**Hand-over after the customer visit: 5 litre benchtop bioreactor**

A university fermentation group grows bacteria and yeast in small batches. They want a stirred, aerated glass bioreactor of the 5 litre size with its own controller. Other laboratories ask for the same, so plan on 150 a year. It is a mid-priced product: cost matters, but it must not look or work like a cheap one.

**Use**
- Batches of 2 to 4 L, in runs of up to four days.
- Stirring from 100 to 900 rpm.
- House air at 2 to 8 L/min, readable at the front.
- Cultures held at 37 °C. Tap water arrives at up to 20 °C and 2 bar. Our 24 V, 90 W heating blanket is the accessory.
- Three liquids dosed at 50 mL/min or more each. Dosing lines are changed without tools.
- Foam must stay out of the exhaust filter, and evaporation must be held down.
- A blocked exhaust must not break the glass, even at 0.5 bar inside.

**Sterilising and handling**
- The closed vessel stands upright in steam at 121 °C for 20 minutes. The chamber is 300 mm in diameter and 550 mm high.
- The drive may come off first, without tools.
- One technician lifts the lid with everything on it: 12 kg at most.

**Bench**
- 700 mm of length, 600 mm of depth, and a shelf 750 mm above the bench.
- 230 V mains, and IEC 61010-1, including standing at a 10° tilt.

**Must accept**
- Two 12 mm electrodes, 225 mm long, with PG13.5 threads.
- A 4.5 × 300 mm temperature probe.
- Silicone hose of 4.8 mm bore at the vessel; 6 mm tube for air and water at the controller.

**Who makes it**
We have a general machine shop with sheet metal, welding and finishing. Regular suppliers cover castings, mouldings and formed plastics, rubber, glass, circuit boards and catalogue parts.

# The design

**Two units side by side**

Steam rules out electronics on the vessel, so the controller is a separate unit. Standing the vessel on it would save bench length, but 512 mm of cabinet under 640 mm of vessel and motor makes 1,152 mm, and the shelf is at 750 mm. The two stand side by side.

The load cases are 0.5 bar in the glass, 2 bar in the water passages, steam at 121 °C, and full speed with no air in the broth, when the turbines pull hardest.

**A glass sized by the lid above it**

The chamber would admit a glass about 230 mm wide. Its lid would be near 296 mm across and weigh 2.8 kg more, which brings the lifted mass to about 12.4 kg, over the 12 kg allowed, and 2 L would stand only 71 mm deep. I take 170 mm outside with a 6 mm wall. It holds 5.3 L to the rim, and 2 L stands 114 mm deep.

A glass water jacket would cool well, but it adds a second wall to blow and to break. One wall of borosilicate stays clear and simple. At 0.5 bar the dished bottom sees 0.05 × 155 × 1.38 / (2 × 6) = 0.9 MPa, against about 7 MPa allowed for this glass. The volume marks are only frosted, so that they start no crack.

**Steel kept off the glass**

The ground flange lies on a 2 mm silicone cushion in a 304 clamp ring. Four M6 studs have collars 8 mm high, and the lid lands on these, 1 mm above the glass. The collars also set the O-ring: a 5 mm cord in 3 mm of groove plus 1 mm of gap is squeezed by 20%, however hard the user tightens. At 0.5 bar the lid lifts with 0.05 × π/4 × 182² = 1,300 N, or 325 N a stud. The O-ring's squeeze comes on top, and has to be worked out before the knurled hand nuts are settled.

The lid is 14 mm of 316L. A PG13.5 port needs its seal seat 11.5 mm down, and that leaves a 2.5 mm floor.

The stand has four legs. Three could not rock, but on the same circle they would tip sooner. So that the four stand firm, one ends in a screwed foot, which is set to the bench and locked by a nut.

**Stirring through a seal**

Two six-blade turbines of 72 mm draw 5 × 1000 × 15³ × 0.072⁵ = 33 W each at 900 rpm. Together that is 65 W, or 0.69 N m. An 80 mm turbine would need 1.7 times as much, 1.17 N m, which is beyond a compact 57 mm brushless motor rated at 0.9 N m.

A magnetic drive would avoid a shaft seal, but it puts bearings in the broth and costs more. I use a dry-running seal with two opposed PTFE lips: one holds pressure, the other holds suction as the vessel cools. Above it, two sealed 6001 bearings sit 63 mm apart.

The 12 mm shaft hangs free, so no bearing has to be cleaned at the bottom. Its stiffness at the lower turbine is about 25 N/mm. With 0.16 kg there, the critical speed is near 3,700 rpm dry, and twice that mass still leaves 2,600 rpm.

The motor lifts off with its sleeve after two thumb screws are loosened. Their tips sit in pockets 2 mm deeper than the groove that guides them, and these take the motor's torque. Six pointed coupling teeth find the shaft's cross pin at any angle.

Four baffles, 17 mm wide, stop the broth swirling. Three of them hang from the lid in two planes, so that the cage cannot swing.

**Air in, water kept back**

An electronic mass-flow controller would be convenient, but a needle valve with a ball in a tapered glass tube fits the price. The ball weighs 0.08 g, and the gap round it grows from 2.6 to about 19 mm². That gives roughly 1.3 to 9 L/min. Air enters the broth through eight 1 mm holes in a ring sparger.

Air leaving at 37 °C carries about 44 g/m³ of water. At 8 L/min that would be half a litre a day, so the exhaust passes a water-cooled condenser. A 16 mm displacer in its 20 mm bore keeps the gas in a 2 mm ring along the cold wall.

If the exhaust blocks, a relief valve opens at 0.35 bar, and the air supply is itself regulated to 0.5 bar.

**Heat and foam**

A U of 8 mm tube in the broth carries tap water. I estimate 13 W/K in 3 L, so 65 W of stirring needs water 5 K colder than the culture, and 17 K is available. The other 12 K can remove 156 W of the culture's own heat, which is still to be estimated.

Foam meets a rotating breaker first. An electrode then starts the third pump, which doses antifoam.

**Pumps opened from the front**

Each pump has four rollers on a half-circle track. The gap to the track is 2.56 mm, which is 0.8 of the tube's two walls. A turn moves about 0.7 mL, so a 100 rpm gear motor gives 70 mL/min. The track is open to the front: the tube presses in, and a hinged cover clicks shut over it.

**The tower**

Two bent steel pieces, welded together, make the cabinet. Every connection sits on a fixed strip beside the rear door, so no connector wiring crosses the hinges; only an earth strap does. The water valve is the lowest of them. The loads add up to 10.3 A at 24 V, from a 15 A supply.

**Making 150 a year**

- The vessel is worked on a glass lathe, which asks for an even wall and round inside corners.
- Lid, housing, shaft and fittings are turned and milled. The wetted ones are 316L; both bearing seats are cut in one chucking.
- Blades and baffles are laser-cut from one 1.5 mm sheet and TIG-welded. Tubes are bent at a radius of two diameters or more.
- The front skin is vacuum-formed ABS, which asks for draft and radii. An injection mould of this size would not pay.
- Pump parts are milled or turned from acetal, polycarbonate and aluminium. At 450 sets a year, moulds would not pay there either.

Motors, bearings, seals, relief valve, touch panel, PLC, motor drive, supply and connectors are bought. A small interface board carries fuses, relays and switches.

**Order of assembly**

The stand comes first: legs, guard ring, levelling foot, studs, cushion, glass. Dip tubes, cage, turbines and condenser are welded as units. Bearings go on the shaft, the shaft into the housing, and the housing onto the lid. Turbines follow, then tubes, then the cage round them. The lid is lowered and the motor seated. The tower gets its front, then its sockets and electrics through the rear, then the door.

**Check against the brief**

- 2 to 4 L: met at rest. At 4 L, with the immersed parts raising the level by about 6 mm, the breaker is only some 11 mm above it, and full air may use that up: to be tested, and if so breaker and electrode must sit higher. The upper turbine is covered only from about 3.7 L; smaller batches rely on the lower one. Four-day runs: to be tested, above all on the dry-running seal and the pump tubes.
- 100 to 900 rpm: the turbines take a calculated 0.69 of 0.9 N m, which leaves 0.21 N m for seal and bearings; to be tested. Steadiness at 100 rpm, and the baffle cage's estimated 40 Hz resonance, which six blades excite at 400 rpm: to be tested. If the cage shakes, its hangers must be stiffened.
- Air 2 to 8 L/min: calculated 1.3 to 9; to be tested. Readable at the front: missed, as the five marks end near 6 L/min and bear no figures. The scale must run to 8 and be numbered.
- Blocked exhaust: calculated 0.9 MPa in the dished bottom at 0.5 bar; the glass flange, which bends over its cushion, is to be tested.
- Evaporation: estimated at 0.3 L a day at 8 L/min; to be tested. Four days would take 1.2 L, so a longer condenser or a water make-up must be worked out. Foam control: to be tested.
- 37 °C, and the hose joints with 2 bar of water: to be tested.
- Dosing: calculated 70 mL/min; to be tested. Tool-free tube change: nothing has to be unscrewed, but the effort of pressing a tube in past the rollers is to be tested. The cover has no interlock, and the open rollers can crush a finger: protection from moving parts is missed. Each cover must therefore get a switch that cuts the 24 V to its own pump as it opens, at the cost of three switches and their wiring. To be worked out are its place beside the latch, how the cover works it, what happens if its contact sticks, and the way of its wires through the front plate to the interface board.
- Chamber: met, 237 mm across and 488 mm high with the drive off. Drive removed without tools: met. Sterility after 20 minutes: to be tested. The cooling loop must be drained first and the bearing column covered.
- Lifted lid: met, about 9.6 kg with the motor.
- Bench: met, about 550 × 475 mm with a pump cover open and the rear service door shut, not counting hoses and cables. Shelf: met, 640 mm. The lid cannot be lifted out under the shelf, as it needs 280 mm of travel, so the vessel is drawn forward.
- 10° tilt: calculated to stand to 14°; to be tested. The legs' support edges are 110 × cos 45° = 78 mm from the axis, so the centre of mass may be about 440 mm high. Empty, with the motor on, the lid's 9.6 kg lie at 356 mm and the other 4.7 kg at 203 mm, which makes 306 mm together. With three legs the edges would be 55 mm out and the vessel would tip at barely more than 10°, too little margin for glass. The tower's feet are 90 mm either side of its middle, and 10° shifts a centre of mass at half height by only 45 mm; to be tested.
- 230 V mains: met, with a 250 V inlet and a 230 V supply. Rest of IEC 61010-1: missed at the pump covers, otherwise to be tested.
- Electrodes, temperature probe, hose and tube: met. Two PG13.5 ports have 12.4 mm holes, 225 mm electrodes clear the turbines by 8 mm, the well is 4.8 × 298 mm, the barbs are 6.2 mm, and the air unions and the water valve take 6 mm tube.
- Price: not costed.

**Open points**

The model that follows still lacks the pump cover switches and the full air scale, and neither it nor the drawings can be released without them. The O-ring's load on the hand nuts, the culture's own heat and the remedy for evaporation are still to be worked out.

design.py (build123d, millimetres) builds the pieces and their assembly, and ends with product, the parts list, where each made piece names the folder of its shop programs. Its other words: bodies: what moves as one, the first standing still; joins: how the copies of a body hold; joints: a tree, each at 0 in the pose drawn; stops: copies that meet at the end of a range; followers: pushed along until they touch; order: each copy with the way it comes from, and how far; show: about six seconds of the product at work; pushed: stays until it is moved on; yearly: how many are made in a year; spec: the ratings, loads, sizes and flows of such a product; harnesses: wires and cables with their ends, holds and runs, cut to length; fills: oil, gas, sand, potting or vacuum in a vessel, not drawn. Part 1 of 3:

FILE: design.py
"""Benchtop glass bioreactor, 5 litres, with its control tower."""
from math import atan2, cos, degrees, hypot, radians, sin, sqrt, tan

from build123d import *


PITCH = {3: 0.5, 4: 0.7, 5: 0.8, 6: 1, 8: 1.25}  # ISO metric coarse
SQUEEZE = 0.8  # fitted height of an O-ring over its cord
SHEET, BEND_R = 1.5, 1.5
# Hand nuts, plugs, cap and knob are knurled on the lathe and drawn plain

# Vessel: 5.3 litres to the rim
GLASS_D, GLASS_WALL, GLASS_Z, GLASS_H = 170, 6, 20, 291
RIM_D, RIM_T = 200, 11
DISH = GLASS_D / 4
LITRE_MARKS, MARK_W, MARK_DEEP, MARK_FACETS = (1, 1.5, 2, 2.5, 3, 3.5, 4), 1, 0.1, (-2.5, 2.5)  # only frosted, so that they start no crack

# Stand
PLATE_D, BOLT_R = 236, 110
CLAMP_Z, CLAMP_T, CLAMP_BORE, SEAT_D, SEAT_Z = 292, 12, 183, 203, 6
CUSHION_T = 2
LEG_D, LEG_THREAD, LEG_STUB, LEG_START = 10, 8, 11, 45
FERRULE_D, FERRULE_H, FERRULE_FLOOR = 13, 22, 4
LEG_L = CLAMP_Z - FERRULE_FLOOR
SHORT_LEG_Z, LEVEL_Z, LEVEL_THREAD, LEVEL_STUB, LEVEL_TAPPED, LEVEL_NUT_H = 40, 32, 6, 20, 16, 5.2  # the fourth leg's foot is screwed, against rocking
SHORT_LEG_L = CLAMP_Z - SHORT_LEG_Z
GUARD_Z, GUARD_H, GUARD_T, GUARD_R = 61, 15, 3, BOLT_R - LEG_D / 2
STUD_D, STUD_IN, STUD_COLLAR, STUD_PROUD, STUD_HOLE = 6, 11, 8, 8, 6.6
NUT_D, NUT_H, NUT_HEAD, NUT_NECK = 17, 16, 5, 11

# Headplate
PLATE_T, PLATE_GAP = 14, 1
PLATE_Z = GLASS_Z + GLASS_H + PLATE_GAP
DECK = PLATE_Z + PLATE_T
LID_STOP = PLATE_Z - CLAMP_Z - CLAMP_T  # the plate lands on the studs' collars, which set the squeeze and keep it off the glass
LID_RING, LID_GROOVE_BORE, LID_GROOVE_W = (170, 5), 173, 7  # O-rings are bore and cord
LID_GROOVE_R, LID_GROOVE_DEEP = (LID_GROOVE_BORE + LID_GROOVE_W) / 2, LID_RING[1] * SQUEEZE - PLATE_GAP  # the ring is stretched, so that it stays in
HARVEST, WELL, SAMPLE, CONDENSER, FOAM, FILLER = (-44, -38), (-25, -50), (61, 12), (29, -52), (54, -28), (-60, 10)
SPARGER, ADDITIONS, PROBES = (38, 42), [(1, -46), (42, -3), (40, 20)], [(-18, 49), (14, 48)]
LOOP_PORTS, RELIEF, RELIEF_THREAD, RELIEF_IN = [(-44, -15), (-44, 41)], (32, 63), (8, 1), 12
NIPPLES = [HARVEST, SPARGER, *LOOP_PORTS, *ADDITIONS]
PORTS = [*NIPPLES, SAMPLE, WELL]
RETURN_AT, RETURN_D = (-30, 105), 4  # socket for the 4 mm plug of the foam circuit's return
NIPPLE_RING, GLAND_RING, NECK_RING, HOUSING_RING, PROBE_RING, CAP_RING = (8, 1.5), (12, 1.5), (20, 2), (30, 2), (12, 2.5), (20, 3)
GLAND_THREAD, NECK_THREAD = (12, 1), (20, 1.5)
PG, PG_TAPPED, PG_CORE, PG_DEEP, PG_HOLE = (20.4, 1.41), 9.2, 19, 11.5, 12.4  # PG13.5 port for a 12 mm electrode
M4_DEEP = 7.5
NIPPLE_D, NIPPLE_HOLE, NIPPLE_BORE, NIPPLE_STUB, NIPPLE_THREAD, NIPPLE_H = 8, 8.2, 3.5, 12, (13, 25), 56
COLLAR_D, COLLAR_T, COLLAR_FLATS, WELD_SOCKET = 15, 4, 13, 2  # tubes stand in sockets to be welded
WELL_BORE, WELL_STEM = 4.8, 6.4  # one bore right through, for a Pt100 of 4.5 x 300
BARB_D, BARB_STEM, BARB_L = 6.2, 5.4, 6  # for silicone hose of 4.8 bore
NECK_D, NECK_BASE, NECK_H, NECK_IN, NECK_BORE = 32, 9, 19, 12, 14
NECK_FLATS, NECK_NOSE = 30, 17.8
CAP_D, CAP_H, CAP_TAPPED, CAP_DEEP, CAP_Z = 27, 19, 10.5, 13.5, DECK + NECK_BASE + CAP_RING[1] * SQUEEZE
RISER_D, RISER_H, RISER_COLLAR = 6, 42, 11
PLUG_D, PLUG_H, PLUG_HEAD_Z, PLUG_THREAD_L = 24, 12, 2.8, 6.5  # the thread ends short of the tap's lead
GLAND_D, GLAND_H, GLAND_FLATS, GLAND_SCREW_Z, ELECTRODE_D = 19, 21, 17, 9, 8
GLAND_IN, GLAND_BORE, GLAND_GROOVE, COLLET_D, COLLET_Z, COLLET_SLIT = 12, 8.1, (10.4, 1, 3), 11, 4.5, 1.5  # the seal lies under the clamp
HANDLE_D, HANDLE_SPAN, HANDLE_H, HANDLE_BEND, HANDLE_OUT, GRIP_D = 6, 76, 23, 9, 103, 10
GRIP_L, GRIP_WALL = HANDLE_SPAN - 2 * HANDLE_BEND, 2.1

# Condenser, heights from the deck
SHELL_D, SHELL_WALL, SHELL_Z, SHELL_L, WATER_Z = 32, 1.5, 24, 96, (10, 86)
CORE_D, CORE_Z, CORE_L, FOOT_BORE, FOOT_FLATS, FOOT_COLLAR = 22, 28, 92, 8, 18, 12
DISPLACER_D, DISPLACER_L, DISPLACER_SPIGOT, DISPLACER_VENT = 16, 86, 4, 8  # it leaves the gas a ring 2 wide along the cold wall
FOOT_IN, FOOT_HOLE = 21, 12.2  # a nut under the plate holds it, as the barbs leave no room to turn
CROWN_H, CROWN_BORE, CROWN_ROOM = 18, 10, 12
SPOUT_D, SPOUT_LEG, SPOUT_BEND, SPOUT_IN, WATER_BARB_L, WATER_COLLAR = 6, 12, 12, 3, 18, 6

# Drive, heights from the deck
COLUMN_D, COLUMN_H, SPIGOT_D, HOUSING_H = 44, 76, 38.1, 116
FLANGE_D, FLANGE_T, FLANGE_BOLT_R = 62, 6, 26.5
LOCK_Z, LOCK_GROOVE_D, LOCK_GROOVE_W, LOCK_SCREW_L = 101, 36, 5, 12
POCKET_D, POCKET_R = 4.3, 16  # the groove leads the thumb screws to pockets, which take the motor's torque
SPIGOT_NOSE, SPIGOT_LEAD = 35, 10
BEARING_D, BEARING_W, BEARING_Z = 28, 8, (40, 103)  # 6001, sealed both sides (2RS), with autoclavable grease
SEAL_D, SEAL_W, THROAT_D, WEEP_D, WEEP_Z = 22, 7, 18, 3, 3
SEAL_Z = WEEP_Z - WEEP_D / 2 + 0.5  # the weep hole drains the seal's back
CLIP_Z, SPACER_L, SPACER_BORE = BEARING_Z[1] + BEARING_W, BEARING_Z[1] - BEARING_Z[0] - BEARING_W, 24
INNER_SPACER = 16, 1.8  # tube
SLEEVE_D, SLEEVE_L, SLEEVE_FLANGE_T, WINDOW, WINDOW_Z = 52, 92, 7, (11, 24, 4), 60
MOTOR_D, MOTOR_SQUARE, MOTOR_BOLT_R, MOTOR_FLANGE_T, MOTOR_STACK, OUTLET_W = 57, 60, 47.14 / sqrt(2), 4, (27, 103, 125, 146), 36  # NEMA 23 holes and pilot
MOTOR_SHAFT_D, MOTOR_SHAFT_L, MOTOR_FLAT = 8, 30, 3.5
SLEEVE_Z = DECK + COLUMN_H
MOTOR_Z = SLEEVE_Z + SLEEVE_L

# Stirrer, heights from the bench
SHAFT_D, SHAFT_SLIP_D, SHAFT_NOSE, SHAFT_Z, SHAFT_L = 12, 11.95, 10, 75, 385
JOURNAL_D, JOURNALS = 12.01, [DECK + z - SHAFT_Z for z in BEARING_Z]  # 12 m5
PIN_D, PIN_Z = 4, 452
SHAFT_GROOVE, BORE_GROOVE = (11.5, 1.1), (29.4, 1.3)  # DIN 471 and DIN 472
SHAFT_GROOVES = DECK + BEARING_Z[0] - SHAFT_GROOVE[1] - SHAFT_Z, DECK + CLIP_Z - SHAFT_Z
COUPLING_D, COUPLING_Z, COUPLING_L, COUPLING_SCREW_Z = 20, 444, 38, 27
SOCKET_D, SOCKET_DEEP, FORKS, FORK_W, FORK_DEEP, FORK_MOUTH, FORK_ANGLE = 12.5, 18, 3, 4.2, 12, 9.8, 60  # six pointed teeth find the pin
HUB_D, HUB_H, HUB_SCREW_Z, TURBINE_Z, BREAKER_Z = 20, 16, 4.5, (102, 222), 267
FLAT_R, FLAT_W, FLAT_Z = 5, 6, [z + HUB_SCREW_Z - SHAFT_Z for z in (*TURBINE_Z, BREAKER_Z)]  # notches for the hubs' screws
TURBINE_D, DISC_D, BLADES, BLADE_L, BLADE_ROOT_R, SLOT = 72, 54, 6, 21, 25, SHEET + 0.2
PADDLE_L = 28

# Baffles and dip tubes
BAFFLE_R, BAFFLE_W, BAFFLE_Z, BAFFLE_L, HOOP_D, HOOP_Z = 73, 17, 86, 204, 5, (117, 257)
TAB_L, TAB_HOLE = 17, 11
HOOP_R, HANGER_L = BAFFLE_R - HOOP_D / 2, PLATE_Z - BAFFLE_Z
TUBE_D, TUBE_WALL, TUBE_BEND, TUBE_Z = 8, 1, 16, PLATE_Z - NIPPLE_STUB + WELD_SOCKET
LOOP_DROP, LOOP_SPAN = 224, LOOP_PORTS[1][1] - LOOP_PORTS[0][1]  # cooling loop, 13 W/K in 3 litres
HARVEST_RUN, SAMPLE_RUN, SAMPLE_D, WELL_L = (230, 70, 42), (240, 50, 12), 5, 232  # drop, bend angle, tail
HARVEST_MOUTH = 256
SPARGER_DROP, SPARGER_R, SPARGER_ARC, SPARGER_HOLE = 238, 29, 300, 1
SPARGER_FLAT = 16  # the bender clamps a straight between the two bends of the ring
SPARGER_REACH = sqrt(hypot(*SPARGER) ** 2 - SPARGER_R**2)

# Cabinet: x across from its middle, y back from its front plate, z up from its underside
TOWER_W, TOWER_H, FOOT_H = 250, 500, 12
TOWER_D = 300
TOWER = Pos(300, -60, FOOT_H)
SIDE = TOWER_W / 2
FEET = [(x, y) for x in (-90, 90) for y in (25, TOWER_D - 25)]
HINGE_Z, HINGE_PITCH, HINGE_SCREW_Y = (25, 250, 475), 11, TOWER_D - 14
HINGE_AT, LEAF_SCREW_X, DOOR_T, DOOR_X, DOOR_SCREW = (119, TOWER_D + 6.5), 104, 2, (-68, 122), (-54, 212)
DOOR_LIP, DOOR_CORNER = 18, 3
STRIP_X, SOCKET_X, WATER_VALVE_Z, INLET_Z, INLET_CUT, EARTH_Z = -46, -90, 30, 90, (27.5, 47.5), 145  # rear socket strip, water lowest
MOTOR_SOCKET_Z, AIR_Z, SOCKET_Z = 185, (225, 260), {"Heater": 300, "Foam": 335, "Pt100": 370, "pH": 405, "DO": 440}
BARREL, BNC_BARREL, BARREL_FLAT = (16, 1.5), (12.7, 0.907), 0.8  # M16 x 1.5 and 1/2-28, in D holes
VENT, VENTS = (50, 4), [(x, z + 10 * k) for x in (-5, 55) for z in (50, 400) for k in range(6)]
RAIL_Y, RAIL_Z, RAIL_L, RAIL_H, RAIL_HOLES = 150, (85, 410), 200, 7.5, 180  # EN 60715 35 x 7.5
BOARD, BOARD_Z, BOARD_HOLES, STANDOFF_L = (160, 100, 2), 255, (150, 90), 8
SUPPLY_BOX, DRIVE_BOX, PLC_BOX, PROBE_BOX = (65, 125, 115), (45, 110, 80), (110, 100, 70), (45, 100, 70)
SCREEN_IN, BUTTON_IN, INLET_IN, SOCKET_IN, UNION_IN, FITTING_L = 32, 30, 24, 14, 20, 19  # depths behind the panel
DOOR_STUD, HOOD_STUD = (75, 190), (TOWER_D - 35, 120)  # the door's earth strap
MOUNT_H, LUG_T, LOCK_WASHER_T = 4.5, 0.8, 0.5
CLINCH = {3: 4.2, 4: 5.4, 5: 6.4}  # holes for self-clinching parts

# Fascia: x across, y up, z out from the front plate
FASCIA_D, FASCIA_WALL, FASCIA_DRAFT, FASCIA_R = 24, 3.2, 3, 6
SCOOPS, SHOULDER = [(9, -5, (-125, 11), 305), (62, 10, (140, 206), 111)], 25  # crease, slope, centre and radius of the arch
SCREEN_Y, BEZEL, SCREEN_CUT, VIEW, VIEW_UP = 414, (204, 145, 6), (192, 138), (154, 86), 8
BUTTON_AT, BUTTON_HOLE, BUTTON_TRAVEL = (35, 303), 19.5, 2.5
BOSS_D, BOSS_PILOT, BOSS_L = 12, 2.8, FASCIA_D - FASCIA_WALL
BOSSES, PUMP_BOSSES = [(-105, 414), (105, 414), (-105, 350), (105, 350), (35, 250), (35, 30)], [(-75, 189), (-75, 104)]
PUMP_X, PUMP_Y, METER_AT = -59, (231, 146, 61), (92, 140)

# Pump: about 0.7 mL a turn, 70 mL/min at 100 rpm
PUMP_R, PUMP_TAIL, PUMP_H, COVER_T, COVER_TAIL, COVER_BEVEL = 29, 41, 22, 5, 43, 1.2
EAR_X, EAR_W, TONGUE_W, PIVOT, KNUCKLE, KNUCKLE_ROOM, DOWEL = 41, 36, 25, (32.5, 18.5), 3.5, 5.5, 3
TRACK_R, PUMP_FLOOR, TRACK_TAIL, TRACK_W, TRACK_LEDGE, TRACK_CORNER, TRACK_LEAD = 22, 4, 28, 10, 2, 5.5, 1.5
RIB_D, RIB_W, RIB_H = 43, 2, 3.5  # the track is open to the front; a rib on the cover keeps the tube on the rollers
HOSE_D, HOSE_WALL, HOSE_Z, HOSE_GRIP = 6.4, 1.6, 13, 6  # size 16 pump tube
ROLLERS, ROLLER_D, ROLLER_L, ROTOR_H, CHEEK, ROTOR_CORE, ARM_W = 4, 10, 9.6, 16, 3, 16, 8
HOSE_R, ROLLER_R = TRACK_R - HOSE_D / 2, TRACK_R - 2 * HOSE_WALL * 0.8 - ROLLER_D / 2
LATCH_X, LATCH_SEAT, LATCH_WELL, LATCH_H, LATCH_FOOT, LATCH_SLIT, LATCH_EYE = -35.5, 10, 6.5, 20, 9.5, (2.5, 12), 6
LATCH_RELIEF, LATCH_FLATS = (9, 3), (4.6, 3.5)  # flats on the barb let it close in a round eye at any turn
GEAR_SHAFT, GEAR_FLAT, GEAR_BOSS, GEAR_SEAT, GEAR_OFF, GEAR_L = 6, 2.5, 12.5, 12.1, 7, 55
GEAR_SCREWS = [(15.5 * cos(radians(a)) - GEAR_OFF, 15.5 * sin(radians(a))) for a in (60, 180, 300)]

# Flowmeter, about 1 to 10 L/min: x across, y up, z out from the fascia
METER_W, METER_D, METER_H, METER_HEAD, VALVE_Y = 24, 26, 95, 28, 14.5
TICKS, TICK, TICK_X = (32, 42, 52, 62, 72), (6, 1, 0.3), 6
SIGHT_D, SIGHT_HOLE, SIGHT_Z, SIGHT_Y, SIGHT_L, SIGHT_BORE, FLOAT_D = 8, 8.2, 13.5, 22, 78, (3, 4.4, 6.4), 4
SIGHT_FEED = 6.5  # the tube stands on the step to this bore
ORIFICE, VALVE_SEAT, PORT_DEEP, OUTLET_Y, DUCT_D, DUCT_Z, FITTING_HOLE, INSERT_HOLE = 2, 9, 6, 19, 3, 11, 15, 6.1
METER_SCREWS, METER_TAPPED = [(-7.5, 4.5), (7.5, METER_H + 7)], 8
BONNET_THREAD, BONNET_IN, BONNET_H, BONNET_FLATS, BONNET_BORE, BONNET_RING = (10, 1), 9, 8, 14, 6, (10, 1)
NEEDLE_THREAD, NEEDLE_RELIEF, NEEDLE_LIFT, PISTON, NEEDLE_RING, NEEDLE_GROOVE, NEEDLE_END = (4, 0.5), (3.3, 1.5), 3, (11, 15), (4, 1), 4.3, 3
KNOB_D, KNOB_H, KNOB_Z, KNOB_DEEP, KNOB_SCREW_Z, KNOB_TAPPED = 16, 10, METER_D + BONNET_H, 7, 3.5, 11
NEEDLE_SHOULDER = KNOB_Z - VALVE_SEAT - 0.5  # the knob is set down on the bonnet with the valve just shut, and saves the seat

UP, DOWN = (Align.CENTER, Align.CENTER, Align.MIN), (Align.CENTER, Align.CENTER, Align.MAX)
CUT, FLIP = Mode.SUBTRACT, Rot(180, 0, 0)
TO_LEFT, TO_RIGHT, TO_FRONT, TO_REAR = Rot(0, -90, 0), Rot(0, 90, 0), Rot(90, 0, 0), Rot(-90, 0, 0)


def around(radius, count, start=0):
    return PolarLocations(radius, count, start).local_locations


def on_slope(scoop, x, y):
    """A place on the floor of one of the fascia's scoops."""
    crease, slope = scoop[:2]
    return Pos(crease, y, FASCIA_D) * Rot(0, slope, 0) * Pos(x - crease, 0, 0)


def on_sparger(angle):
    return Pos(SPARGER_REACH + SPARGER_FLAT / 2 * (1 if angle < 180 else -1), SPARGER_R, -SPARGER_DROP) * Rot(0, 0, angle) * Pos(0, -SPARGER_R)


LEGS, STUDS = around(BOLT_R, 4, LEG_START), around(BOLT_R, 4, -90)
FLANGE_BOLTS, MOTOR_BOLTS = around(FLANGE_BOLT_R, 4, 45), around(MOTOR_BOLT_R, 4, 45)
HANDLES = around(HANDLE_OUT, 2, 225)
HANDLE_FEET = [h * Pos(0, s * HANDLE_SPAN / 2) for h in HANDLES for s in (-1, 1)]
HANGERS = [Rot(0, 0, a) for a in (-90, 0, 90)]  # in two planes, so that the cage cannot swing: 40 Hz when filled
HANGER_SCREWS = [h * Pos(BAFFLE_R - BAFFLE_W / 2, -TAB_HOLE) for h in HANGERS]
POCKETS = [Pos(0, 0, LOCK_Z) * way * Pos(0, 0, POCKET_R) for way in (TO_LEFT, TO_FRONT)]
SPARGER_HOLES = [on_sparger(a) * Pos(0, 0, TUBE_D / 2) for a in range(10, SPARGER_ARC, 40)]
ROLLER_PLACES = around(ROLLER_R, ROLLERS)
PUMP_SEATS, METER_SEAT = [on_slope(SCOOPS[0], PUMP_X, y) for y in PUMP_Y], on_slope(SCOOPS[1], *METER_AT)
METER_PORTS = [(0, VALVE_Y), (0, METER_H + OUTLET_Y)]
HINGE_SCREW_Z = [z + s * HINGE_PITCH / 2 for z in HINGE_Z for s in (-1, 1)]
RAIL_STUDS = [(RAIL_Y + s * RAIL_HOLES / 2, z) for z in RAIL_Z for s in (-1, 1)]
STANDOFFS = [(RAIL_Y + i * BOARD_HOLES[0] / 2, BOARD_Z + j * BOARD_HOLES[1] / 2) for i in (-1, 1) for j in (-1, 1)]
FASCIA_HOLES = [(Pos(*BUTTON_AT, FASCIA_D), BUTTON_HOLE), *[(p, GEAR_BOSS) for p in PUMP_SEATS], *[(p * Pos(s), 3.4) for p in PUMP_SEATS for s in GEAR_SCREWS],
                *[(METER_SEAT * Pos(p), FITTING_HOLE) for p in METER_PORTS], *[(METER_SEAT * Pos(p), 3.4) for p in METER_SCREWS]]

# Openings in the sheet metal: two coordinates, then a diameter or a width and height, and the depth of a D hole's flat
FRONT_HOLES = [(0, SCREEN_Y, (SCREEN_CUT[0] + 4, SCREEN_CUT[1] + 4)), (*BUTTON_AT, 30), *[(*b, 4) for b in BOSSES + PUMP_BOSSES], *[(PUMP_X - 5, y, 46) for y in PUMP_Y],
               *[(METER_AT[0] - 4, METER_AT[1] + y, 24) for _, y in METER_PORTS]]
LEFT_HOLES = [*[(*s, 4) for s in RAIL_STUDS], *[(*s, CLINCH[3]) for s in STANDOFFS]]
REAR_HOLES = [(SOCKET_X, INLET_Z, INLET_CUT), (SOCKET_X, EARTH_Z, 4), (*DOOR_SCREW, CLINCH[4]),
              *[(SOCKET_X, z, (BNC_BARREL if z == SOCKET_Z["pH"] else BARREL)[0] + 0.2, BARREL_FLAT) for z in (WATER_VALVE_Z, MOTOR_SOCKET_Z, *AIR_Z, *SOCKET_Z.values())]]
RIGHT_HOLES = [(*HOOD_STUD, 4), *[(HINGE_SCREW_Y, z, 4.5) for z in HINGE_SCREW_Z]]
FLOOR_HOLES = [(*f, CLINCH[5]) for f in FEET]
DOOR_HOLES = [(*DOOR_SCREW, 5), (*DOOR_STUD, 4), *[(LEAF_SCREW_X, z, 4.5) for z in HINGE_SCREW_Z], *[(*v, VENT) for v in VENTS], *[(DOOR_X[1], z, (18, 26)) for z in HINGE_Z]]


# ---- Features ----

def turned(*corners, mode=Mode.ADD):
    """Revolves a profile of (diameter, z) corners about z; a third number chamfers that corner."""
    spots, points = [Vector(c[0] / 2, c[1]) for c in corners], []
    for k, (spot, corner) in enumerate(zip(spots, corners)):
        neighbours = spots[k - 1], spots[(k + 1) % len(spots)]
        points += [spot + (n - spot).normalized() * corner[2] for n in neighbours] if corner[2:] else [spot]
    revolve(Plane.XZ * Face(Wire.make_polygon(points)), Axis.Z, mode=mode)


def ring(outer, inner, height, z=0, mode=Mode.ADD):
    turned((inner, z), (outer, z), (outer, z + height), (inner, z + height), mode=mode)


def drilled(places, d, depth):
    """Holes that run down from each place."""
    with Locations(*places):
        Cylinder(d / 2, depth, align=DOWN, mode=CUT)


def tapped(places, d, depth):
    """Blind threads, drilled two pitches deeper."""
    drilled(places, d, depth)
    drilled(places, d - PITCH[d], depth + 2 * PITCH[d])


def countersunk(places, d, hole, depth):
    """Holes for ISO 10642 screws."""
    with Locations(*places):
        Cone(0, 1.15 * d, 1.15 * d, align=DOWN, mode=CUT)
    drilled(places, hole, depth)


def seat(o_ring):
    """Diameter and depth of the counterbore for a face seal."""
    return o_ring[0] + 2.6 * o_ring[1], o_ring[1] * SQUEEZE


def stub(d, pitch, shoulder, tip):
    """Corners of a male thread, from its shoulder through the relief to its tip."""
    root, end = d - 1.5 * pitch, shoulder + (2 if tip > shoulder else -2) * pitch
    return [(root, shoulder), (root, end), (d, end), (d, tip, 0.7 * pitch)]


def barb(root, tip):
    neck = tip - 2 * BARB_L
    return [*[(BARB_D, root), (BARB_D, neck)] * (neck > root), (BARB_STEM, neck), (BARB_STEM, tip - BARB_L), (BARB_D, tip - BARB_L), (BARB_D, tip - BARB_L + 1), (4.6, tip)]


def flats(across, z, height):
    """Two spanner flats, facing y."""
    with Locations((0, 0, z)), GridLocations(0, across + 4, 1, 2):
        Box(2 * across, 4, height, align=UP, mode=CUT)


def openings(plane, holes, reach=DOOR_T):
    with BuildSketch(plane) as sketch:
        for u, v, size, *flat in holes:
            with Locations((u, v)):
                Rectangle(*size) if isinstance(size, tuple) else Circle(size / 2)
            if flat:
                with Locations((u, v + size / 2)):
                    Rectangle(size, 2 * flat[0], mode=CUT)
    extrude(sketch.sketch, reach, both=True, mode=CUT)


def folded(plane, middle, width, thickness=SHEET, radius=BEND_R):
    """Sheet bent along a line through the middle of its thickness."""
    with BuildSketch(plane) as section:
        with BuildLine():
            FilletPolyline(*middle, radius=radius + thickness / 2)
        trace(line_width=thickness)
    extrude(section.sketch, width, dir=plane.z_dir)


def piped(path, d, wall=0):
    with BuildSketch(Plane(path @ 0, z_dir=path % 0)) as section:
        Circle(d / 2)
        if wall:
            Circle(d / 2 - wall, mode=CUT)
    sweep(section.sketch, path)


def make_tube(d, wall, length):
    with BuildPart() as tube:
        ring(d, d - 2 * wall, length)
    return tube.part


# ---- Vessel and stand ----

def mark_heights():
    r, dish = GLASS_D / 2 - GLASS_WALL, DISH - GLASS_WALL
    return [round(DISH + litres * 1e6 / (3.1416 * r**2) - dish * 2 / 3, 1) for litres in LITRE_MARKS]


def dished(inset):
    """Crown and knuckle of the torispherical bottom: start, then the middle and end of each arc."""
    knuckle = 0.18 * GLASS_D
    across, up = GLASS_D / 2 - knuckle, DISH - knuckle
    crown = knuckle + (across**2 + up**2) / (2 * up)
    meet = atan2(across, crown - DISH)
    return [*[((crown - inset) * sin(a), crown - (crown - inset) * cos(a)) for a in (0, meet / 2, meet)],
            *[(across + (knuckle - inset) * sin(a), DISH - (knuckle - inset) * cos(a)) for a in (1, radians(90))]]


def make_vessel():
    r, bore = GLASS_D / 2, GLASS_D / 2 - GLASS_WALL
    with BuildPart() as vessel:
        with BuildSketch(Plane.XZ) as section:
            with BuildLine():
                for points in dished(0), dished(GLASS_WALL):
                    ThreePointArc(*points[:3])
                    ThreePointArc(*points[2:])
                Polyline((r, DISH), (r, GLASS_H - RIM_T), (RIM_D / 2, GLASS_H - RIM_T), (RIM_D / 2, GLASS_H), (bore, GLASS_H), (bore, DISH))
                Line((0, 0), (0, GLASS_WALL))
            make_face()
            fillet(section.vertices().sort_by_distance((r, GLASS_H - RIM_T))[0], GLASS_WALL)
        revolve(axis=Axis.Z)
        with Locations(*[Rot(0, 0, a) * Pos(0, -r, z) for z in mark_heights() for a in MARK_FACETS]):
            Box(10, 2 * MARK_DEEP, MARK_W, mode=CUT)
    return vessel.part


def make_clamp_ring():
    with BuildPart() as clamp:
        turned((CLAMP_BORE, 0, 0.5), (PLATE_D, 0, 1), (PLATE_D, CLAMP_T, 1), (SEAT_D, CLAMP_T, 0.5), (SEAT_D, SEAT_Z), (CLAMP_BORE, SEAT_Z, 0.5))
        drilled([p * FLIP for p in LEGS], LEG_THREAD, CLAMP_T)
        drilled([p * FLIP for p in STUDS], STUD_D, CLAMP_T)
    return clamp.part


def make_cushion():
    with BuildPart() as cushion:
        ring(SEAT_D - 0.5, CLAMP_BORE + 1, CUSHION_T)
    return cushion.part


def make_leg():
    with BuildPart() as leg:
        turned((0, -LEG_L), (LEG_D, -LEG_L, 1), (LEG_D, 0), *stub(LEG_THREAD, PITCH[LEG_THREAD], 0, LEG_STUB), (0, LEG_STUB))
    return leg.part


def make_short_leg():
    with BuildPart() as leg:
        turned((0, -SHORT_LEG_L), (LEG_D, -SHORT_LEG_L, 0.5), (LEG_D, 0), *stub(LEG_THREAD, PITCH[LEG_THREAD], 0, LEG_STUB), (0, LEG_STUB))
        tapped([Pos(0, 0, -SHORT_LEG_L) * FLIP], LEVEL_THREAD, LEVEL_TAPPED)
    return leg.part


def make_levelling_foot():
    """z = 0 on its shoulder; it wears the same cap as the legs."""
    low = FERRULE_FLOOR - LEVEL_Z
    with BuildPart() as foot:
        turned((0, low), (LEG_D, low, 1), (LEG_D, 0), *stub(LEVEL_THREAD, PITCH[LEVEL_THREAD], 0, LEVEL_STUB), (0, LEVEL_STUB))
    return foot.part


def make_guard_ring():
    return make_tube(2 * GUARD_R, GUARD_T, GUARD_H)


def make_stud():
    top = LID_STOP + PLATE_T + STUD_PROUD
    with BuildPart() as stud:
        turned((0, top), (STUD_D, top, 0.7), (STUD_D, LID_STOP), (STUD_COLLAR, LID_STOP), (STUD_COLLAR, 0), *stub(STUD_D, PITCH[STUD_D], 0, -STUD_IN), (0, -STUD_IN))
    return stud.part


def make_hand_nut():
    with BuildPart() as nut:
        turned((STUD_D, 0), (NUT_NECK, 0, 0.4), (NUT_NECK, NUT_H - NUT_HEAD), (NUT_D, NUT_H - NUT_HEAD, 0.6), (NUT_D, NUT_H, 0.6), (STUD_D, NUT_H))
    return nut.part


# ---- Headplate and its fittings ----

def make_headplate():
    def top(places):
        return [Pos(0, 0, PLATE_T) * Location(p) for p in places]

    def under(places):
        return [Location(p) * FLIP for p in places]

    with BuildPart() as plate:
        turned((HOUSING_RING[0], 0), (PLATE_D, 0, 1), (PLATE_D, PLATE_T, 1), (HOUSING_RING[0], PLATE_T))
        with BuildSketch():
            Circle(LID_GROOVE_R + LID_GROOVE_W / 2)
            Circle(LID_GROOVE_R - LID_GROOVE_W / 2, mode=CUT)
        extrude(amount=LID_GROOVE_DEEP, mode=CUT)
        drilled(top([(0, 0)]), *seat(HOUSING_RING))
        tapped(top(FLANGE_BOLTS), 4, M4_DEEP)
        drilled(top(STUDS), STUD_HOLE, PLATE_T)
        drilled(top([RETURN_AT]), RETURN_D, PLATE_T)
        drilled(top(PORTS), NIPPLE_HOLE, PLATE_T)
        drilled(under(PORTS), *seat(NIPPLE_RING))
        for place, d, o_ring in (CONDENSER, FOOT_HOLE, GLAND_RING), (FOAM, GLAND_THREAD[0], GLAND_RING), (FILLER, NECK_THREAD[0], NECK_RING), (RELIEF, RELIEF_THREAD[0], NIPPLE_RING):
            drilled(top([place]), d, PLATE_T)
            drilled(top([place]), *seat(o_ring))
        for d, depth in (PG[0], PG_TAPPED), (PG_CORE, PG_DEEP), (PG_HOLE, PLATE_T):
            drilled(top(PROBES), d, depth)
        tapped(under(HANGER_SCREWS), 4, M4_DEEP + 0.5)
        countersunk(under(HANDLE_FEET), 4, 4.5, PLATE_T)
    return plate.part


def make_handle():
    half = HANDLE_SPAN / 2
    with BuildPart() as handle:
        with BuildLine() as path:
            FilletPolyline((0, -half, 0), (0, -half, HANDLE_H), (0, half, HANDLE_H), (0, half, 0), radius=HANDLE_BEND)
        piped(path.wire(), HANDLE_D)
        tapped([Pos(0, y) * FLIP for y in (-half, half)], 4, M4_DEEP)
    return handle.part


def make_grip():
    return make_tube(GRIP_D, GRIP_WALL, GRIP_L)


def make_nipple(tube_d, bore, stem):
    floor, socket, boss = WELD_SOCKET - NIPPLE_STUB, tube_d + 0.1, tube_d + 2
    with BuildPart() as nipple:
        turned((bore, floor), (socket, floor), (socket, -NIPPLE_STUB), (boss, -NIPPLE_STUB), (boss, -COLLAR_T), (COLLAR_D, -COLLAR_T, 0.5), (COLLAR_D, 0),
               (NIPPLE_D, 0), (NIPPLE_D, NIPPLE_THREAD[1] - 0.9), *stem, (bore, NIPPLE_H))
        flats(COLLAR_FLATS, -COLLAR_T, COLLAR_T)
    return nipple.part


def make_port_nipple():
    return make_nipple(TUBE_D, NIPPLE_BORE, barb(NIPPLE_THREAD[1], NIPPLE_H))


def make_sample_nipple():
    return make_nipple(SAMPLE_D, NIPPLE_BORE, barb(NIPPLE_THREAD[1], NIPPLE_H))


def make_well_head():
    return make_nipple(TUBE_D, WELL_BORE, [(WELL_STEM, NIPPLE_THREAD[1]), (WELL_STEM, NIPPLE_H)])


def make_probe_plug():
    shoulder = PROBE_RING[1] * SQUEEZE - PG_DEEP
    with BuildPart() as plug:
        turned((0, PLUG_H), (PLUG_D, PLUG_H, 1), (PLUG_D, PLUG_HEAD_Z, 0.4), *stub(*PG, PLUG_HEAD_Z, -PLUG_THREAD_L), (18, -PLUG_THREAD_L), (18, shoulder),
               (PROBE_RING[0], shoulder), (PROBE_RING[0], -PLATE_T, 0.5), (0, -PLATE_T))
    return plug.part


def make_filling_neck():
    rim = CAP_Z - DECK + CAP_DEEP  # stops the cap when its O-ring is squeezed by a fifth
    with BuildPart() as neck:
        turned((NECK_BORE, -NECK_IN), *stub(*NECK_THREAD, 0, -NECK_IN)[::-1], (NECK_D, 0, 0.5), (NECK_D, NECK_BASE, 0.5),
               (NECK_THREAD[0], NECK_BASE), (NECK_THREAD[0], NECK_H - 1), (NECK_NOSE, NECK_H), (NECK_NOSE, rim), (NECK_BORE, rim))
        flats(NECK_FLATS, 0, NECK_BASE)
    return neck.part


def make_filling_cap():
    with BuildPart() as cap:
        turned((RISER_D, 0), (38, 0, 0.5), (38, 3, 0.5), (CAP_D, 3), (CAP_D, CAP_H, 0.6), (RISER_D, CAP_H))
        drilled([FLIP], NECK_THREAD[0], CAP_TAPPED)
        drilled([FLIP], NECK_THREAD[0] - NECK_THREAD[1], CAP_DEEP)
    return cap.part


def make_inoculation_nipple():
    spigot, floor = RISER_D - 0.1, CAP_DEEP - CAP_H
    with BuildPart() as nipple:
        turned((NIPPLE_BORE, floor), (spigot, floor), (spigot, 0), (9, 0), (9, RISER_COLLAR - 1.4), *barb(RISER_COLLAR, RISER_H), (NIPPLE_BORE, RISER_H))
    return nipple.part


def make_foam_gland():
    d, low, high = GLAND_GROOVE
    with BuildPart() as gland:
        turned((GLAND_BORE, COLLET_Z, 0.4), (COLLET_D + 0.1, COLLET_Z), (COLLET_D + 0.1, GLAND_H), (GLAND_D, GLAND_H, 0.8), (GLAND_D, 0),
               *stub(*GLAND_THREAD, 0, -GLAND_IN), (GLAND_BORE, -GLAND_IN))
        drilled([(0, 0, high)], d, high - low)
        drilled([Pos(0, 0, GLAND_SCREW_Z) * TO_LEFT], 4, 10)
        flats(GLAND_FLATS, 0, GLAND_H)
    return gland.part


def make_gland_collet():
    """The gland's screw closes it round the electrode's insulation."""
    with BuildPart() as collet:
        ring(COLLET_D, ELECTRODE_D, GLAND_H - COLLET_Z)
        Box(COLLET_SLIT, COLLET_D, GLAND_H, align=(Align.CENTER, Align.MIN, Align.MIN), mode=CUT)
    return collet.part


def make_condenser_foot():
    disc, top = SHELL_D - 2 * SHELL_WALL - 0.1, CORE_Z + WELD_SOCKET
    with BuildPart() as foot:
        turned((FOOT_BORE, SHELL_Z), (CORE_D - 2 * TUBE_WALL, CORE_Z), (CORE_D + 0.1, CORE_Z), (CORE_D + 0.1, top), (disc, top),
               (disc, SHELL_Z), (15, SHELL_Z), (15, FOOT_COLLAR), (20, FOOT_COLLAR), (20, 0), (GLAND_THREAD[0], 0), (GLAND_THREAD[0], -FOOT_IN, 0.7), (FOOT_BORE, -FOOT_IN))
        with GridLocations(FOOT_FLATS + 4, 0, 2, 1):
            Box(4, 20, FOOT_COLLAR, align=UP, mode=CUT)
    return foot.part


def make_condenser_core():
    return make_tube(CORE_D, TUBE_WALL, CORE_L)


def make_condenser_shell():
    with BuildPart() as shell:
        ring(SHELL_D, SHELL_D - 2 * SHELL_WALL, SHELL_L)
        drilled([Pos(0, 0, z) * TO_REAR for z in WATER_Z], SPOUT_D, SHELL_D)
    return shell.part


def make_condenser_crown():
    spigot = SHELL_D - 2 * SHELL_WALL - 0.1
    with BuildPart() as crown:
        turned((0, 0), (CORE_D + 0.1, 0), (CORE_D + 0.1, -WELD_SOCKET), (spigot, -WELD_SOCKET), (spigot, 0), (SHELL_D, 0, 0.8), (SHELL_D, CROWN_H, 2), (0, CROWN_H))
        drilled([FLIP], CROWN_BORE, CROWN_ROOM)
        drilled([FLIP], SPOUT_D + 0.1, CROWN_H)
    return crown.part


def make_displacer():
    with BuildPart() as displacer:
        turned((0, -DISPLACER_L), (DISPLACER_D, -DISPLACER_L, 7), (DISPLACER_D, 0), (CROWN_BORE - 0.1, 0), (CROWN_BORE - 0.1, DISPLACER_SPIGOT), (0, DISPLACER_SPIGOT))
        drilled([(0, 0, DISPLACER_SPIGOT)], SPOUT_D - 1, DISPLACER_SPIGOT + DISPLACER_VENT)
        with Locations(Pos(0, 0, -DISPLACER_VENT) * TO_LEFT):
            Hole(SPOUT_D / 2)
    return displacer.part


def make_exhaust_spout():
    reach = SPOUT_LEG + SPOUT_BEND
    with BuildPart() as spout:
        with BuildLine() as path:
            FilletPolyline((0, 0, 0), (0, 0, reach), (0, -reach, reach), radius=SPOUT_BEND)
        piped(path.wire(), SPOUT_D, TUBE_WALL)
    return spout.part


def make_water_barb():
    spigot = SPOUT_D - 0.1
    with BuildPart() as nipple:
        turned((NIPPLE_BORE, -2), (spigot, -2), (spigot, 0), (8, 0), (8, WATER_COLLAR), *barb(WATER_COLLAR, WATER_BARB_L), (NIPPLE_BORE, WATER_BARB_L))
    return nipple.part


# ---- Dip tubes and baffles ----

def make_dip_tube(d, drop, angle, tail):
    with BuildPart() as tube:
        with BuildLine(Plane.XZ) as path:
            down = Line((0, 0), (0, -drop))
            bend = JernArc(down @ 1, down % 1, TUBE_BEND, -angle)
            Line(bend @ 1, bend @ 1 + (bend % 1) * tail)
        piped(Wire(path.line.edges()), d, TUBE_WALL)
    return tube.part


def make_harvest_tube():
    """Its end is cut level, so that the mouth faces the bottom."""
    bent = make_dip_tube(TUBE_D, *HARVEST_RUN)
    with BuildPart() as tube:
        add(bent)
        split(bisect_by=Plane.XY.offset(-HARVEST_MOUTH))
    return tube.part


def make_sample_tube():
    return make_dip_tube(SAMPLE_D, *SAMPLE_RUN)


def make_thermowell():
    return make_tube(TUBE_D, (TUBE_D - WELL_BORE) / 2, WELL_L)


def make_cooling_loop():
    with BuildPart() as loop:
        with BuildLine() as path:
            FilletPolyline((0, 0, 0), (0, 0, -LOOP_DROP), (0, LOOP_SPAN, -LOOP_DROP), (0, LOOP_SPAN, 0), radius=TUBE_BEND)
        piped(path.wire(), TUBE_D, TUBE_WALL)
    return loop.part


def make_sparger():
    front, back = SPARGER_REACH + SPARGER_FLAT / 2, SPARGER_REACH - SPARGER_FLAT / 2
    with BuildPart() as sparger:
        with BuildLine() as path:
            FilletPolyline((0, 0, 0), (0, 0, -SPARGER_DROP), on_sparger(0).position, radius=TUBE_BEND)
            flat = Line((front, 2 * SPARGER_R, -SPARGER_DROP), (back, 2 * SPARGER_R, -SPARGER_DROP))
            ThreePointArc(on_sparger(0).position, on_sparger(90).position, flat @ 0)
            TangentArc(flat @ 1, on_sparger(SPARGER_ARC).position, tangent=flat % 1)
        piped(path.wire(), TUBE_D, TUBE_WALL)
        drilled(SPARGER_HOLES, SPARGER_HOLE, TUBE_D / 2)
    return sparger.part


def make_tube_end():
    with BuildPart() as end:
        Cylinder(TUBE_D / 2, SHEET, align=UP)
    return end.part


def hoop_notches():
    with BuildSketch(Plane.XZ) as notches:
        with Locations(*[(BAFFLE_R, z - BAFFLE_Z) for z in HOOP_Z]):
            SlotOverall(2 * HOOP_D, HOOP_D + 0.2)
    extrude(notches.sketch, SHEET, both=True, mode=CUT)


def make_baffle():
    with BuildPart() as baffle:
        with Locations((BAFFLE_R - BAFFLE_W / 2, 0)):
            Box(BAFFLE_W, SHEET, BAFFLE_L, align=UP)
        hoop_notches()
    return baffle.part


def make_hanger_baffle():
    top = HANGER_L - SHEET / 2
    with BuildPart() as baffle:
        folded(Plane.YZ.offset(BAFFLE_R - BAFFLE_W), [(0, 0), (0, top), (-TAB_L, top)], BAFFLE_W)
        drilled([(BAFFLE_R - BAFFLE_W / 2, -TAB_HOLE, HANGER_L)], 4.5, SHEET)
        hoop_notches()
    return baffle.part


def make_baffle_hoop():
    with BuildPart() as hoop:
        Torus(HOOP_R, HOOP_D / 2)
    return hoop.part


# ---- Drive and stirrer ----

def make_bearing_housing():
    pilot, spigot, low = HOUSING_RING[0] - 0.05, SPIGOT_D - 0.1, BEARING_Z[0]
    with BuildPart() as housing:
        turned((THROAT_D, -PLATE_T), (pilot, -PLATE_T, 0.8), (pilot, 0), (FLANGE_D, 0), (FLANGE_D, FLANGE_T, 0.5), (COLUMN_D, FLANGE_T), (COLUMN_D, COLUMN_H), (spigot, COLUMN_H),
               (spigot, HOUSING_H - SPIGOT_LEAD), (SPIGOT_NOSE, HOUSING_H), (THROAT_D, HOUSING_H))
        ring(COLUMN_D, LOCK_GROOVE_D, LOCK_GROOVE_W, LOCK_Z - LOCK_GROOVE_W / 2, CUT)
        drilled([p * FLIP for p in POCKETS], POCKET_D, 4)
        turned((0, low - 4), (SPACER_BORE, low - 4), (SPACER_BORE, low), (BEARING_D, low), (BEARING_D, HOUSING_H - 0.5), (BEARING_D + 1, HOUSING_H), (0, HOUSING_H), mode=CUT)
        drilled([Pos(0, 0, CLIP_Z) * FLIP], *BORE_GROOVE)
        turned((0, -PLATE_T), (SEAL_D + 0.6, -PLATE_T), (SEAL_D, 0.8 - PLATE_T), (SEAL_D, SEAL_Z), (0, SEAL_Z), mode=CUT)
        drilled([p * FLIP for p in FLANGE_BOLTS], 4.5, FLANGE_T)
        drilled([Pos(0, 0, WEEP_Z) * TO_FRONT], WEEP_D, COLUMN_D)
    return housing.part


def make_bearing_spacer():
    with BuildPart() as spacer:
        turned((SPACER_BORE, 0), (BEARING_D - 0.2, 0, 0.3), (BEARING_D - 0.2, SPACER_L, 0.3), (SPACER_BORE, SPACER_L))
    return spacer.part


def make_inner_spacer():
    return make_tube(*INNER_SPACER, SPACER_L)


def make_shaft():
    with BuildPart() as shaft:
        turned((0, 0), (SHAFT_NOSE, 0), (SHAFT_SLIP_D, 2.5), (SHAFT_SLIP_D, SHAFT_L, 1), (0, SHAFT_L))
        for z in JOURNALS:
            ring(JOURNAL_D, 0, BEARING_W, z)
        for z in SHAFT_GROOVES:
            ring(HUB_D, *SHAFT_GROOVE, z, CUT)
        with Locations(*[(-FLAT_R - 1, 0, z) for z in FLAT_Z]):
            Box(2, SHAFT_D, FLAT_W, mode=CUT)
        with Locations(Pos(0, 0, PIN_Z - SHAFT_Z) * TO_LEFT):
            Hole(PIN_D / 2)
    return shaft.part


def make_coupling():
    half, mouth = FORK_W / 2, FORK_MOUTH / 2
    lead = (mouth - half) / tan(radians(FORK_ANGLE / 2))
    with BuildPart() as coupling:
        turned((MOTOR_SHAFT_D, 0), (COUPLING_D, 0), (COUPLING_D, COUPLING_L, 0.5), (MOTOR_SHAFT_D, COUPLING_L))
        drilled([FLIP], SOCKET_D, SOCKET_DEEP)
        for k in range(FORKS):
            with BuildSketch(Plane.YZ.rotated((0, 0, 180 * k / FORKS))):
                Polygon((-mouth, 0), (mouth, 0), (half, lead), (half, FORK_DEEP), (-half, FORK_DEEP), (-half, lead), align=None)
            extrude(amount=COUPLING_D, both=True, mode=CUT)
        drilled([Pos(0, 0, COUPLING_SCREW_Z) * TO_REAR], 4, COUPLING_D)
    return coupling.part


def make_motor_sleeve():
    with BuildPart() as sleeve:
        turned((SPIGOT_D, 0), (SLEEVE_D, 0, 3.5), (SLEEVE_D, SLEEVE_L - SLEEVE_FLANGE_T), (82, SLEEVE_L - SLEEVE_FLANGE_T), (82, SLEEVE_L), (SPIGOT_D, SLEEVE_L))
        Box(MOTOR_SQUARE, MOTOR_SQUARE, SLEEVE_L, align=UP, mode=Mode.INTERSECT)
        drilled([p * Pos(0, 0, SLEEVE_L) for p in MOTOR_BOLTS], 4, SLEEVE_FLANGE_T)
        drilled([Pos(0, 0, LOCK_Z - COLUMN_H) * way for way in (TO_REAR, TO_RIGHT)], 4, SLEEVE_D)
        with BuildSketch(Plane.XZ), Locations((0, WINDOW_Z)):
            RectangleRounded(*WINDOW)
        extrude(amount=SLEEVE_D, mode=CUT)
    return sleeve.part


def make_hub():
    with BuildPart() as hub:
        turned((SHAFT_D, -HUB_H / 2), (HUB_D, -HUB_H / 2, 0.5), (HUB_D, HUB_H / 2, 0.5), (SHAFT_D, HUB_H / 2))
        drilled([Pos(0, 0, HUB_SCREW_Z) * TO_RIGHT], 4, HUB_D)
    return hub.part


def make_turbine_disc():
    with BuildPart() as disc:
        with BuildSketch():
            Circle(DISC_D / 2)
            Circle(HUB_D / 2 + 0.05, mode=CUT)
            with PolarLocations(DISC_D / 2, BLADES, 30):
                Rectangle(DISC_D - 2 * BLADE_ROOT_R, SLOT, mode=CUT)
        extrude(amount=SHEET / 2, both=True)
    return disc.part


def make_turbine_blade():
    with BuildPart() as blade:
        with BuildSketch():
            with Locations(((TURBINE_D - BLADE_L) / 2, 0)):
                RectangleRounded(BLADE_L, HUB_H, 0.5)
            Rectangle(2 * BLADE_ROOT_R, SLOT, mode=CUT)
        extrude(amount=SHEET / 2, both=True)
    return blade.part


def make_foam_paddle():
    with BuildPart() as paddle:
        with BuildSketch():
            Rectangle(PADDLE_L, HUB_H - 2)
            with Locations((2, -HUB_H / 2)), GridLocations(7, 0, 3, 1):
                SlotOverall(HUB_H, 3, rotation=90, mode=CUT)
        extrude(amount=SHEET / 2, both=True)
    return paddle.part


# ---- Cabinet ----

def make_chassis():
    left, front, rear = SHEET / 2 - SIDE, SHEET / 2, TOWER_D - SHEET / 2
    with BuildPart() as chassis:
        folded(Plane.XY.offset(SHEET), [(SIDE - SHEET, front), (left, front), (left, rear), (STRIP_X, rear)], TOWER_H - 2 * SHEET)
        chamfer(chassis.edges().filter_by(Axis.Y).group_by(Axis.X)[-1], 2 * BEND_R)
        openings(Plane.XZ, FRONT_HOLES)
        openings(Plane.YZ.offset(-SIDE), LEFT_HOLES)
        openings(Plane.XZ.offset(-TOWER_D), REAR_HOLES)
    return chassis.part


def make_hood():
    right, low, high = SIDE - SHEET / 2, SHEET / 2, TOWER_H - SHEET / 2
    with BuildPart() as hood:
        folded(Plane.XZ.offset(-TOWER_D), [(-SIDE, low), (right, low), (right, high), (-SIDE, high)], TOWER_D)
        openings(Plane.YZ.offset(SIDE), RIGHT_HOLES)
        openings(Plane.XY, FLOOR_HOLES)
    return hood.part


def make_door():
    """Its free edge is bent out as a pull."""
    lip, middle = DOOR_X[0] + DOOR_T / 2, DOOR_T / 2
    with BuildPart() as door:
        folded(Plane.XZ.offset(DOOR_T - TOWER_H), [(lip, DOOR_T - DOOR_LIP), (lip, middle), (DOOR_X[1], middle)], TOWER_H - 2 * DOOR_T, DOOR_T, DOOR_T)
        fillet(door.edges().filter_by(Axis.Z).group_by(Axis.X)[-1] + door.edges().filter_by(Axis.X).group_by(Axis.Z)[0], DOOR_CORNER)
        openings(Plane.XY, DOOR_HOLES)
    return door.part


def fascia_form(inset, below=0):
    """The solid under the fascia's face, or under a skin inset from it; it may run on below the rim."""
    face, draft = FASCIA_D - inset, tan(radians(FASCIA_DRAFT))
    with BuildPart() as form:
        with BuildSketch(Plane.XY.offset(-below)), Locations((0, TOWER_H / 2)):
            Rectangle(TOWER_W + 2 * (below * draft - inset), TOWER_H + 2 * (below * draft - inset))
        extrude(amount=face + below, taper=FASCIA_DRAFT)
        for scoop in SCOOPS:
            crease, _, centre, arch = scoop
            radius, flare = arch + inset / sin(radians(SHOULDER)), FASCIA_D / tan(radians(SHOULDER))
            with BuildPart(mode=CUT):
                with Locations(centre):
                    Cone(radius - flare, radius + flare, 2 * FASCIA_D, align=UP, rotation=(0, 0, -90))
                split(bisect_by=Plane(on_slope(scoop, crease, 0)).offset(-inset))
        skirt = form.faces().filter_by(lambda f: abs(f.normal_at().Z) < 0.1)
        fillet([e for e in skirt.edges() if e.center().Z > 0.1 - below], FASCIA_R - inset)
    return form.part


def make_fascia():
    outside, inside = fascia_form(0), fascia_form(FASCIA_WALL, 1)
    with BuildPart() as fascia:
        add(outside)
        add(inside, mode=CUT)
        with BuildSketch(), Locations((0, SCREEN_Y)):
            RectangleRounded(*SCREEN_CUT, 4)
        extrude(amount=FASCIA_D, mode=CUT)
        for place, d in FASCIA_HOLES:
            drilled([place * Pos(0, 0, 1)], d, FASCIA_WALL + 2)
    return fascia.part


def make_fascia_boss():
    with BuildPart() as boss:
        ring(BOSS_D, BOSS_PILOT, BOSS_L)
    return boss.part


def make_pump_boss():
    x = PUMP_BOSSES[0][0]
    with BuildPart() as boss:
        add(make_fascia_boss())
        split(bisect_by=Plane(Pos(-x, 0) * on_slope(SCOOPS[0], x, 0)).offset(-FASCIA_WALL), keep=Keep.BOTTOM)
    return boss.part


# ---- Pump ----

def d_shape(radius, tail, corner):
    with BuildSketch(mode=Mode.PRIVATE) as shape:
        Circle(radius)
        Rectangle(tail, 2 * radius, align=(Align.MAX, Align.CENTER))
        fillet(shape.vertices().group_by(Axis.X)[0], corner)
    return shape.sketch

def make_pump_housing():
    with BuildPart() as housing:
        with BuildSketch() as outline:
            add(d_shape(PUMP_R, PUMP_TAIL, 2))
            RectangleRounded(EAR_X, EAR_W, 2, align=(Align.MIN, Align.CENTER))
            fillet(outline.vertices().filter_by_position(Axis.X, 1, PUMP_R), 6)
        extrude(amount=PUMP_H)
        with BuildSketch(Plane.XY.offset(PUMP_FLOOR)):
            add(d_shape(TRACK_R - TRACK_LEDGE, TRACK_TAIL, TRACK_CORNER))
        extrude(amount=PUMP_H, mode=CUT)
        with BuildSketch(Plane.XY.offset(HOSE_Z - TRACK_W / 2)):
            add(d_shape(TRACK_R, TRACK_TAIL, TRACK_CORNER))
        extrude(amount=PUMP_H, mode=CUT)
        chamfer(housing.faces().sort_by(Axis.Z)[-1].inner_wires()[0].edges(), TRACK_LEAD)
        with BuildSketch(Plane.XY.offset(HOSE_Z - HOSE_D / 2)), Locations((-PUMP_TAIL, 0)), GridLocations(0, 2 * HOSE_R, 1, 2):
            RectangleRounded(PUMP_TAIL + 5, HOSE_GRIP, 2.5)
        extrude(amount=PUMP_H, mode=CUT)
        with Locations((PIVOT[0] - KNUCKLE_ROOM, 0, PIVOT[1] - KNUCKLE_ROOM)):
            room = Box(PUMP_R, TONGUE_W + 0.4, PUMP_H, align=(Align.MIN, Align.CENTER, Align.MIN), mode=CUT)
        fillet(housing.edges().filter_by(Axis.Z).filter_by(lambda e: abs(e.center().X - room.bounding_box().min.X) < 0.01), 1.5)
        drilled([FLIP], GEAR_SEAT, PUMP_FLOOR)
        countersunk([(*s, PUMP_FLOOR) for s in GEAR_SCREWS], 3, 3.4, PUMP_FLOOR)
        drilled([(LATCH_X, 0, PUMP_H)], LATCH_WELL, PUMP_H - LATCH_SEAT)
        drilled([(LATCH_X, 0, PUMP_H)], 4, PUMP_H)
        with Locations(Pos(PIVOT[0], 0, PIVOT[1]) * TO_FRONT):
            Hole(DOWEL / 2)
    return housing.part


def make_pump_cover():
    with BuildPart() as cover:
        with BuildSketch() as outline:
            add(d_shape(PUMP_R, COVER_TAIL, 2))
            Rectangle(PIVOT[0] + KNUCKLE, TONGUE_W, align=(Align.MIN, Align.CENTER))
            fillet(outline.vertices().filter_by_position(Axis.X, 1, PUMP_R), 3.5)
        extrude(amount=COVER_T)
        chamfer(cover.edges().group_by(Axis.Z)[-1].sort_by(Axis.X)[:-1], COVER_BEVEL)  # the tongue's end stays square, as the stop
        with Locations((PIVOT[0], 0)):
            Box(2 * KNUCKLE, TONGUE_W, PUMP_H - PIVOT[1] + KNUCKLE, align=DOWN)
        ring(RIB_D, RIB_D - 2 * RIB_W, RIB_H, -RIB_H)
        drilled([(LATCH_X, 0, COVER_T)], LATCH_EYE, COVER_T)
        drilled([Pos(LATCH_X, 0) * FLIP], *LATCH_RELIEF)
        with Locations(Pos(PIVOT[0], 0, PIVOT[1] - PUMP_H) * TO_FRONT):
            Hole(DOWEL / 2 + 0.05)
    return cover.part
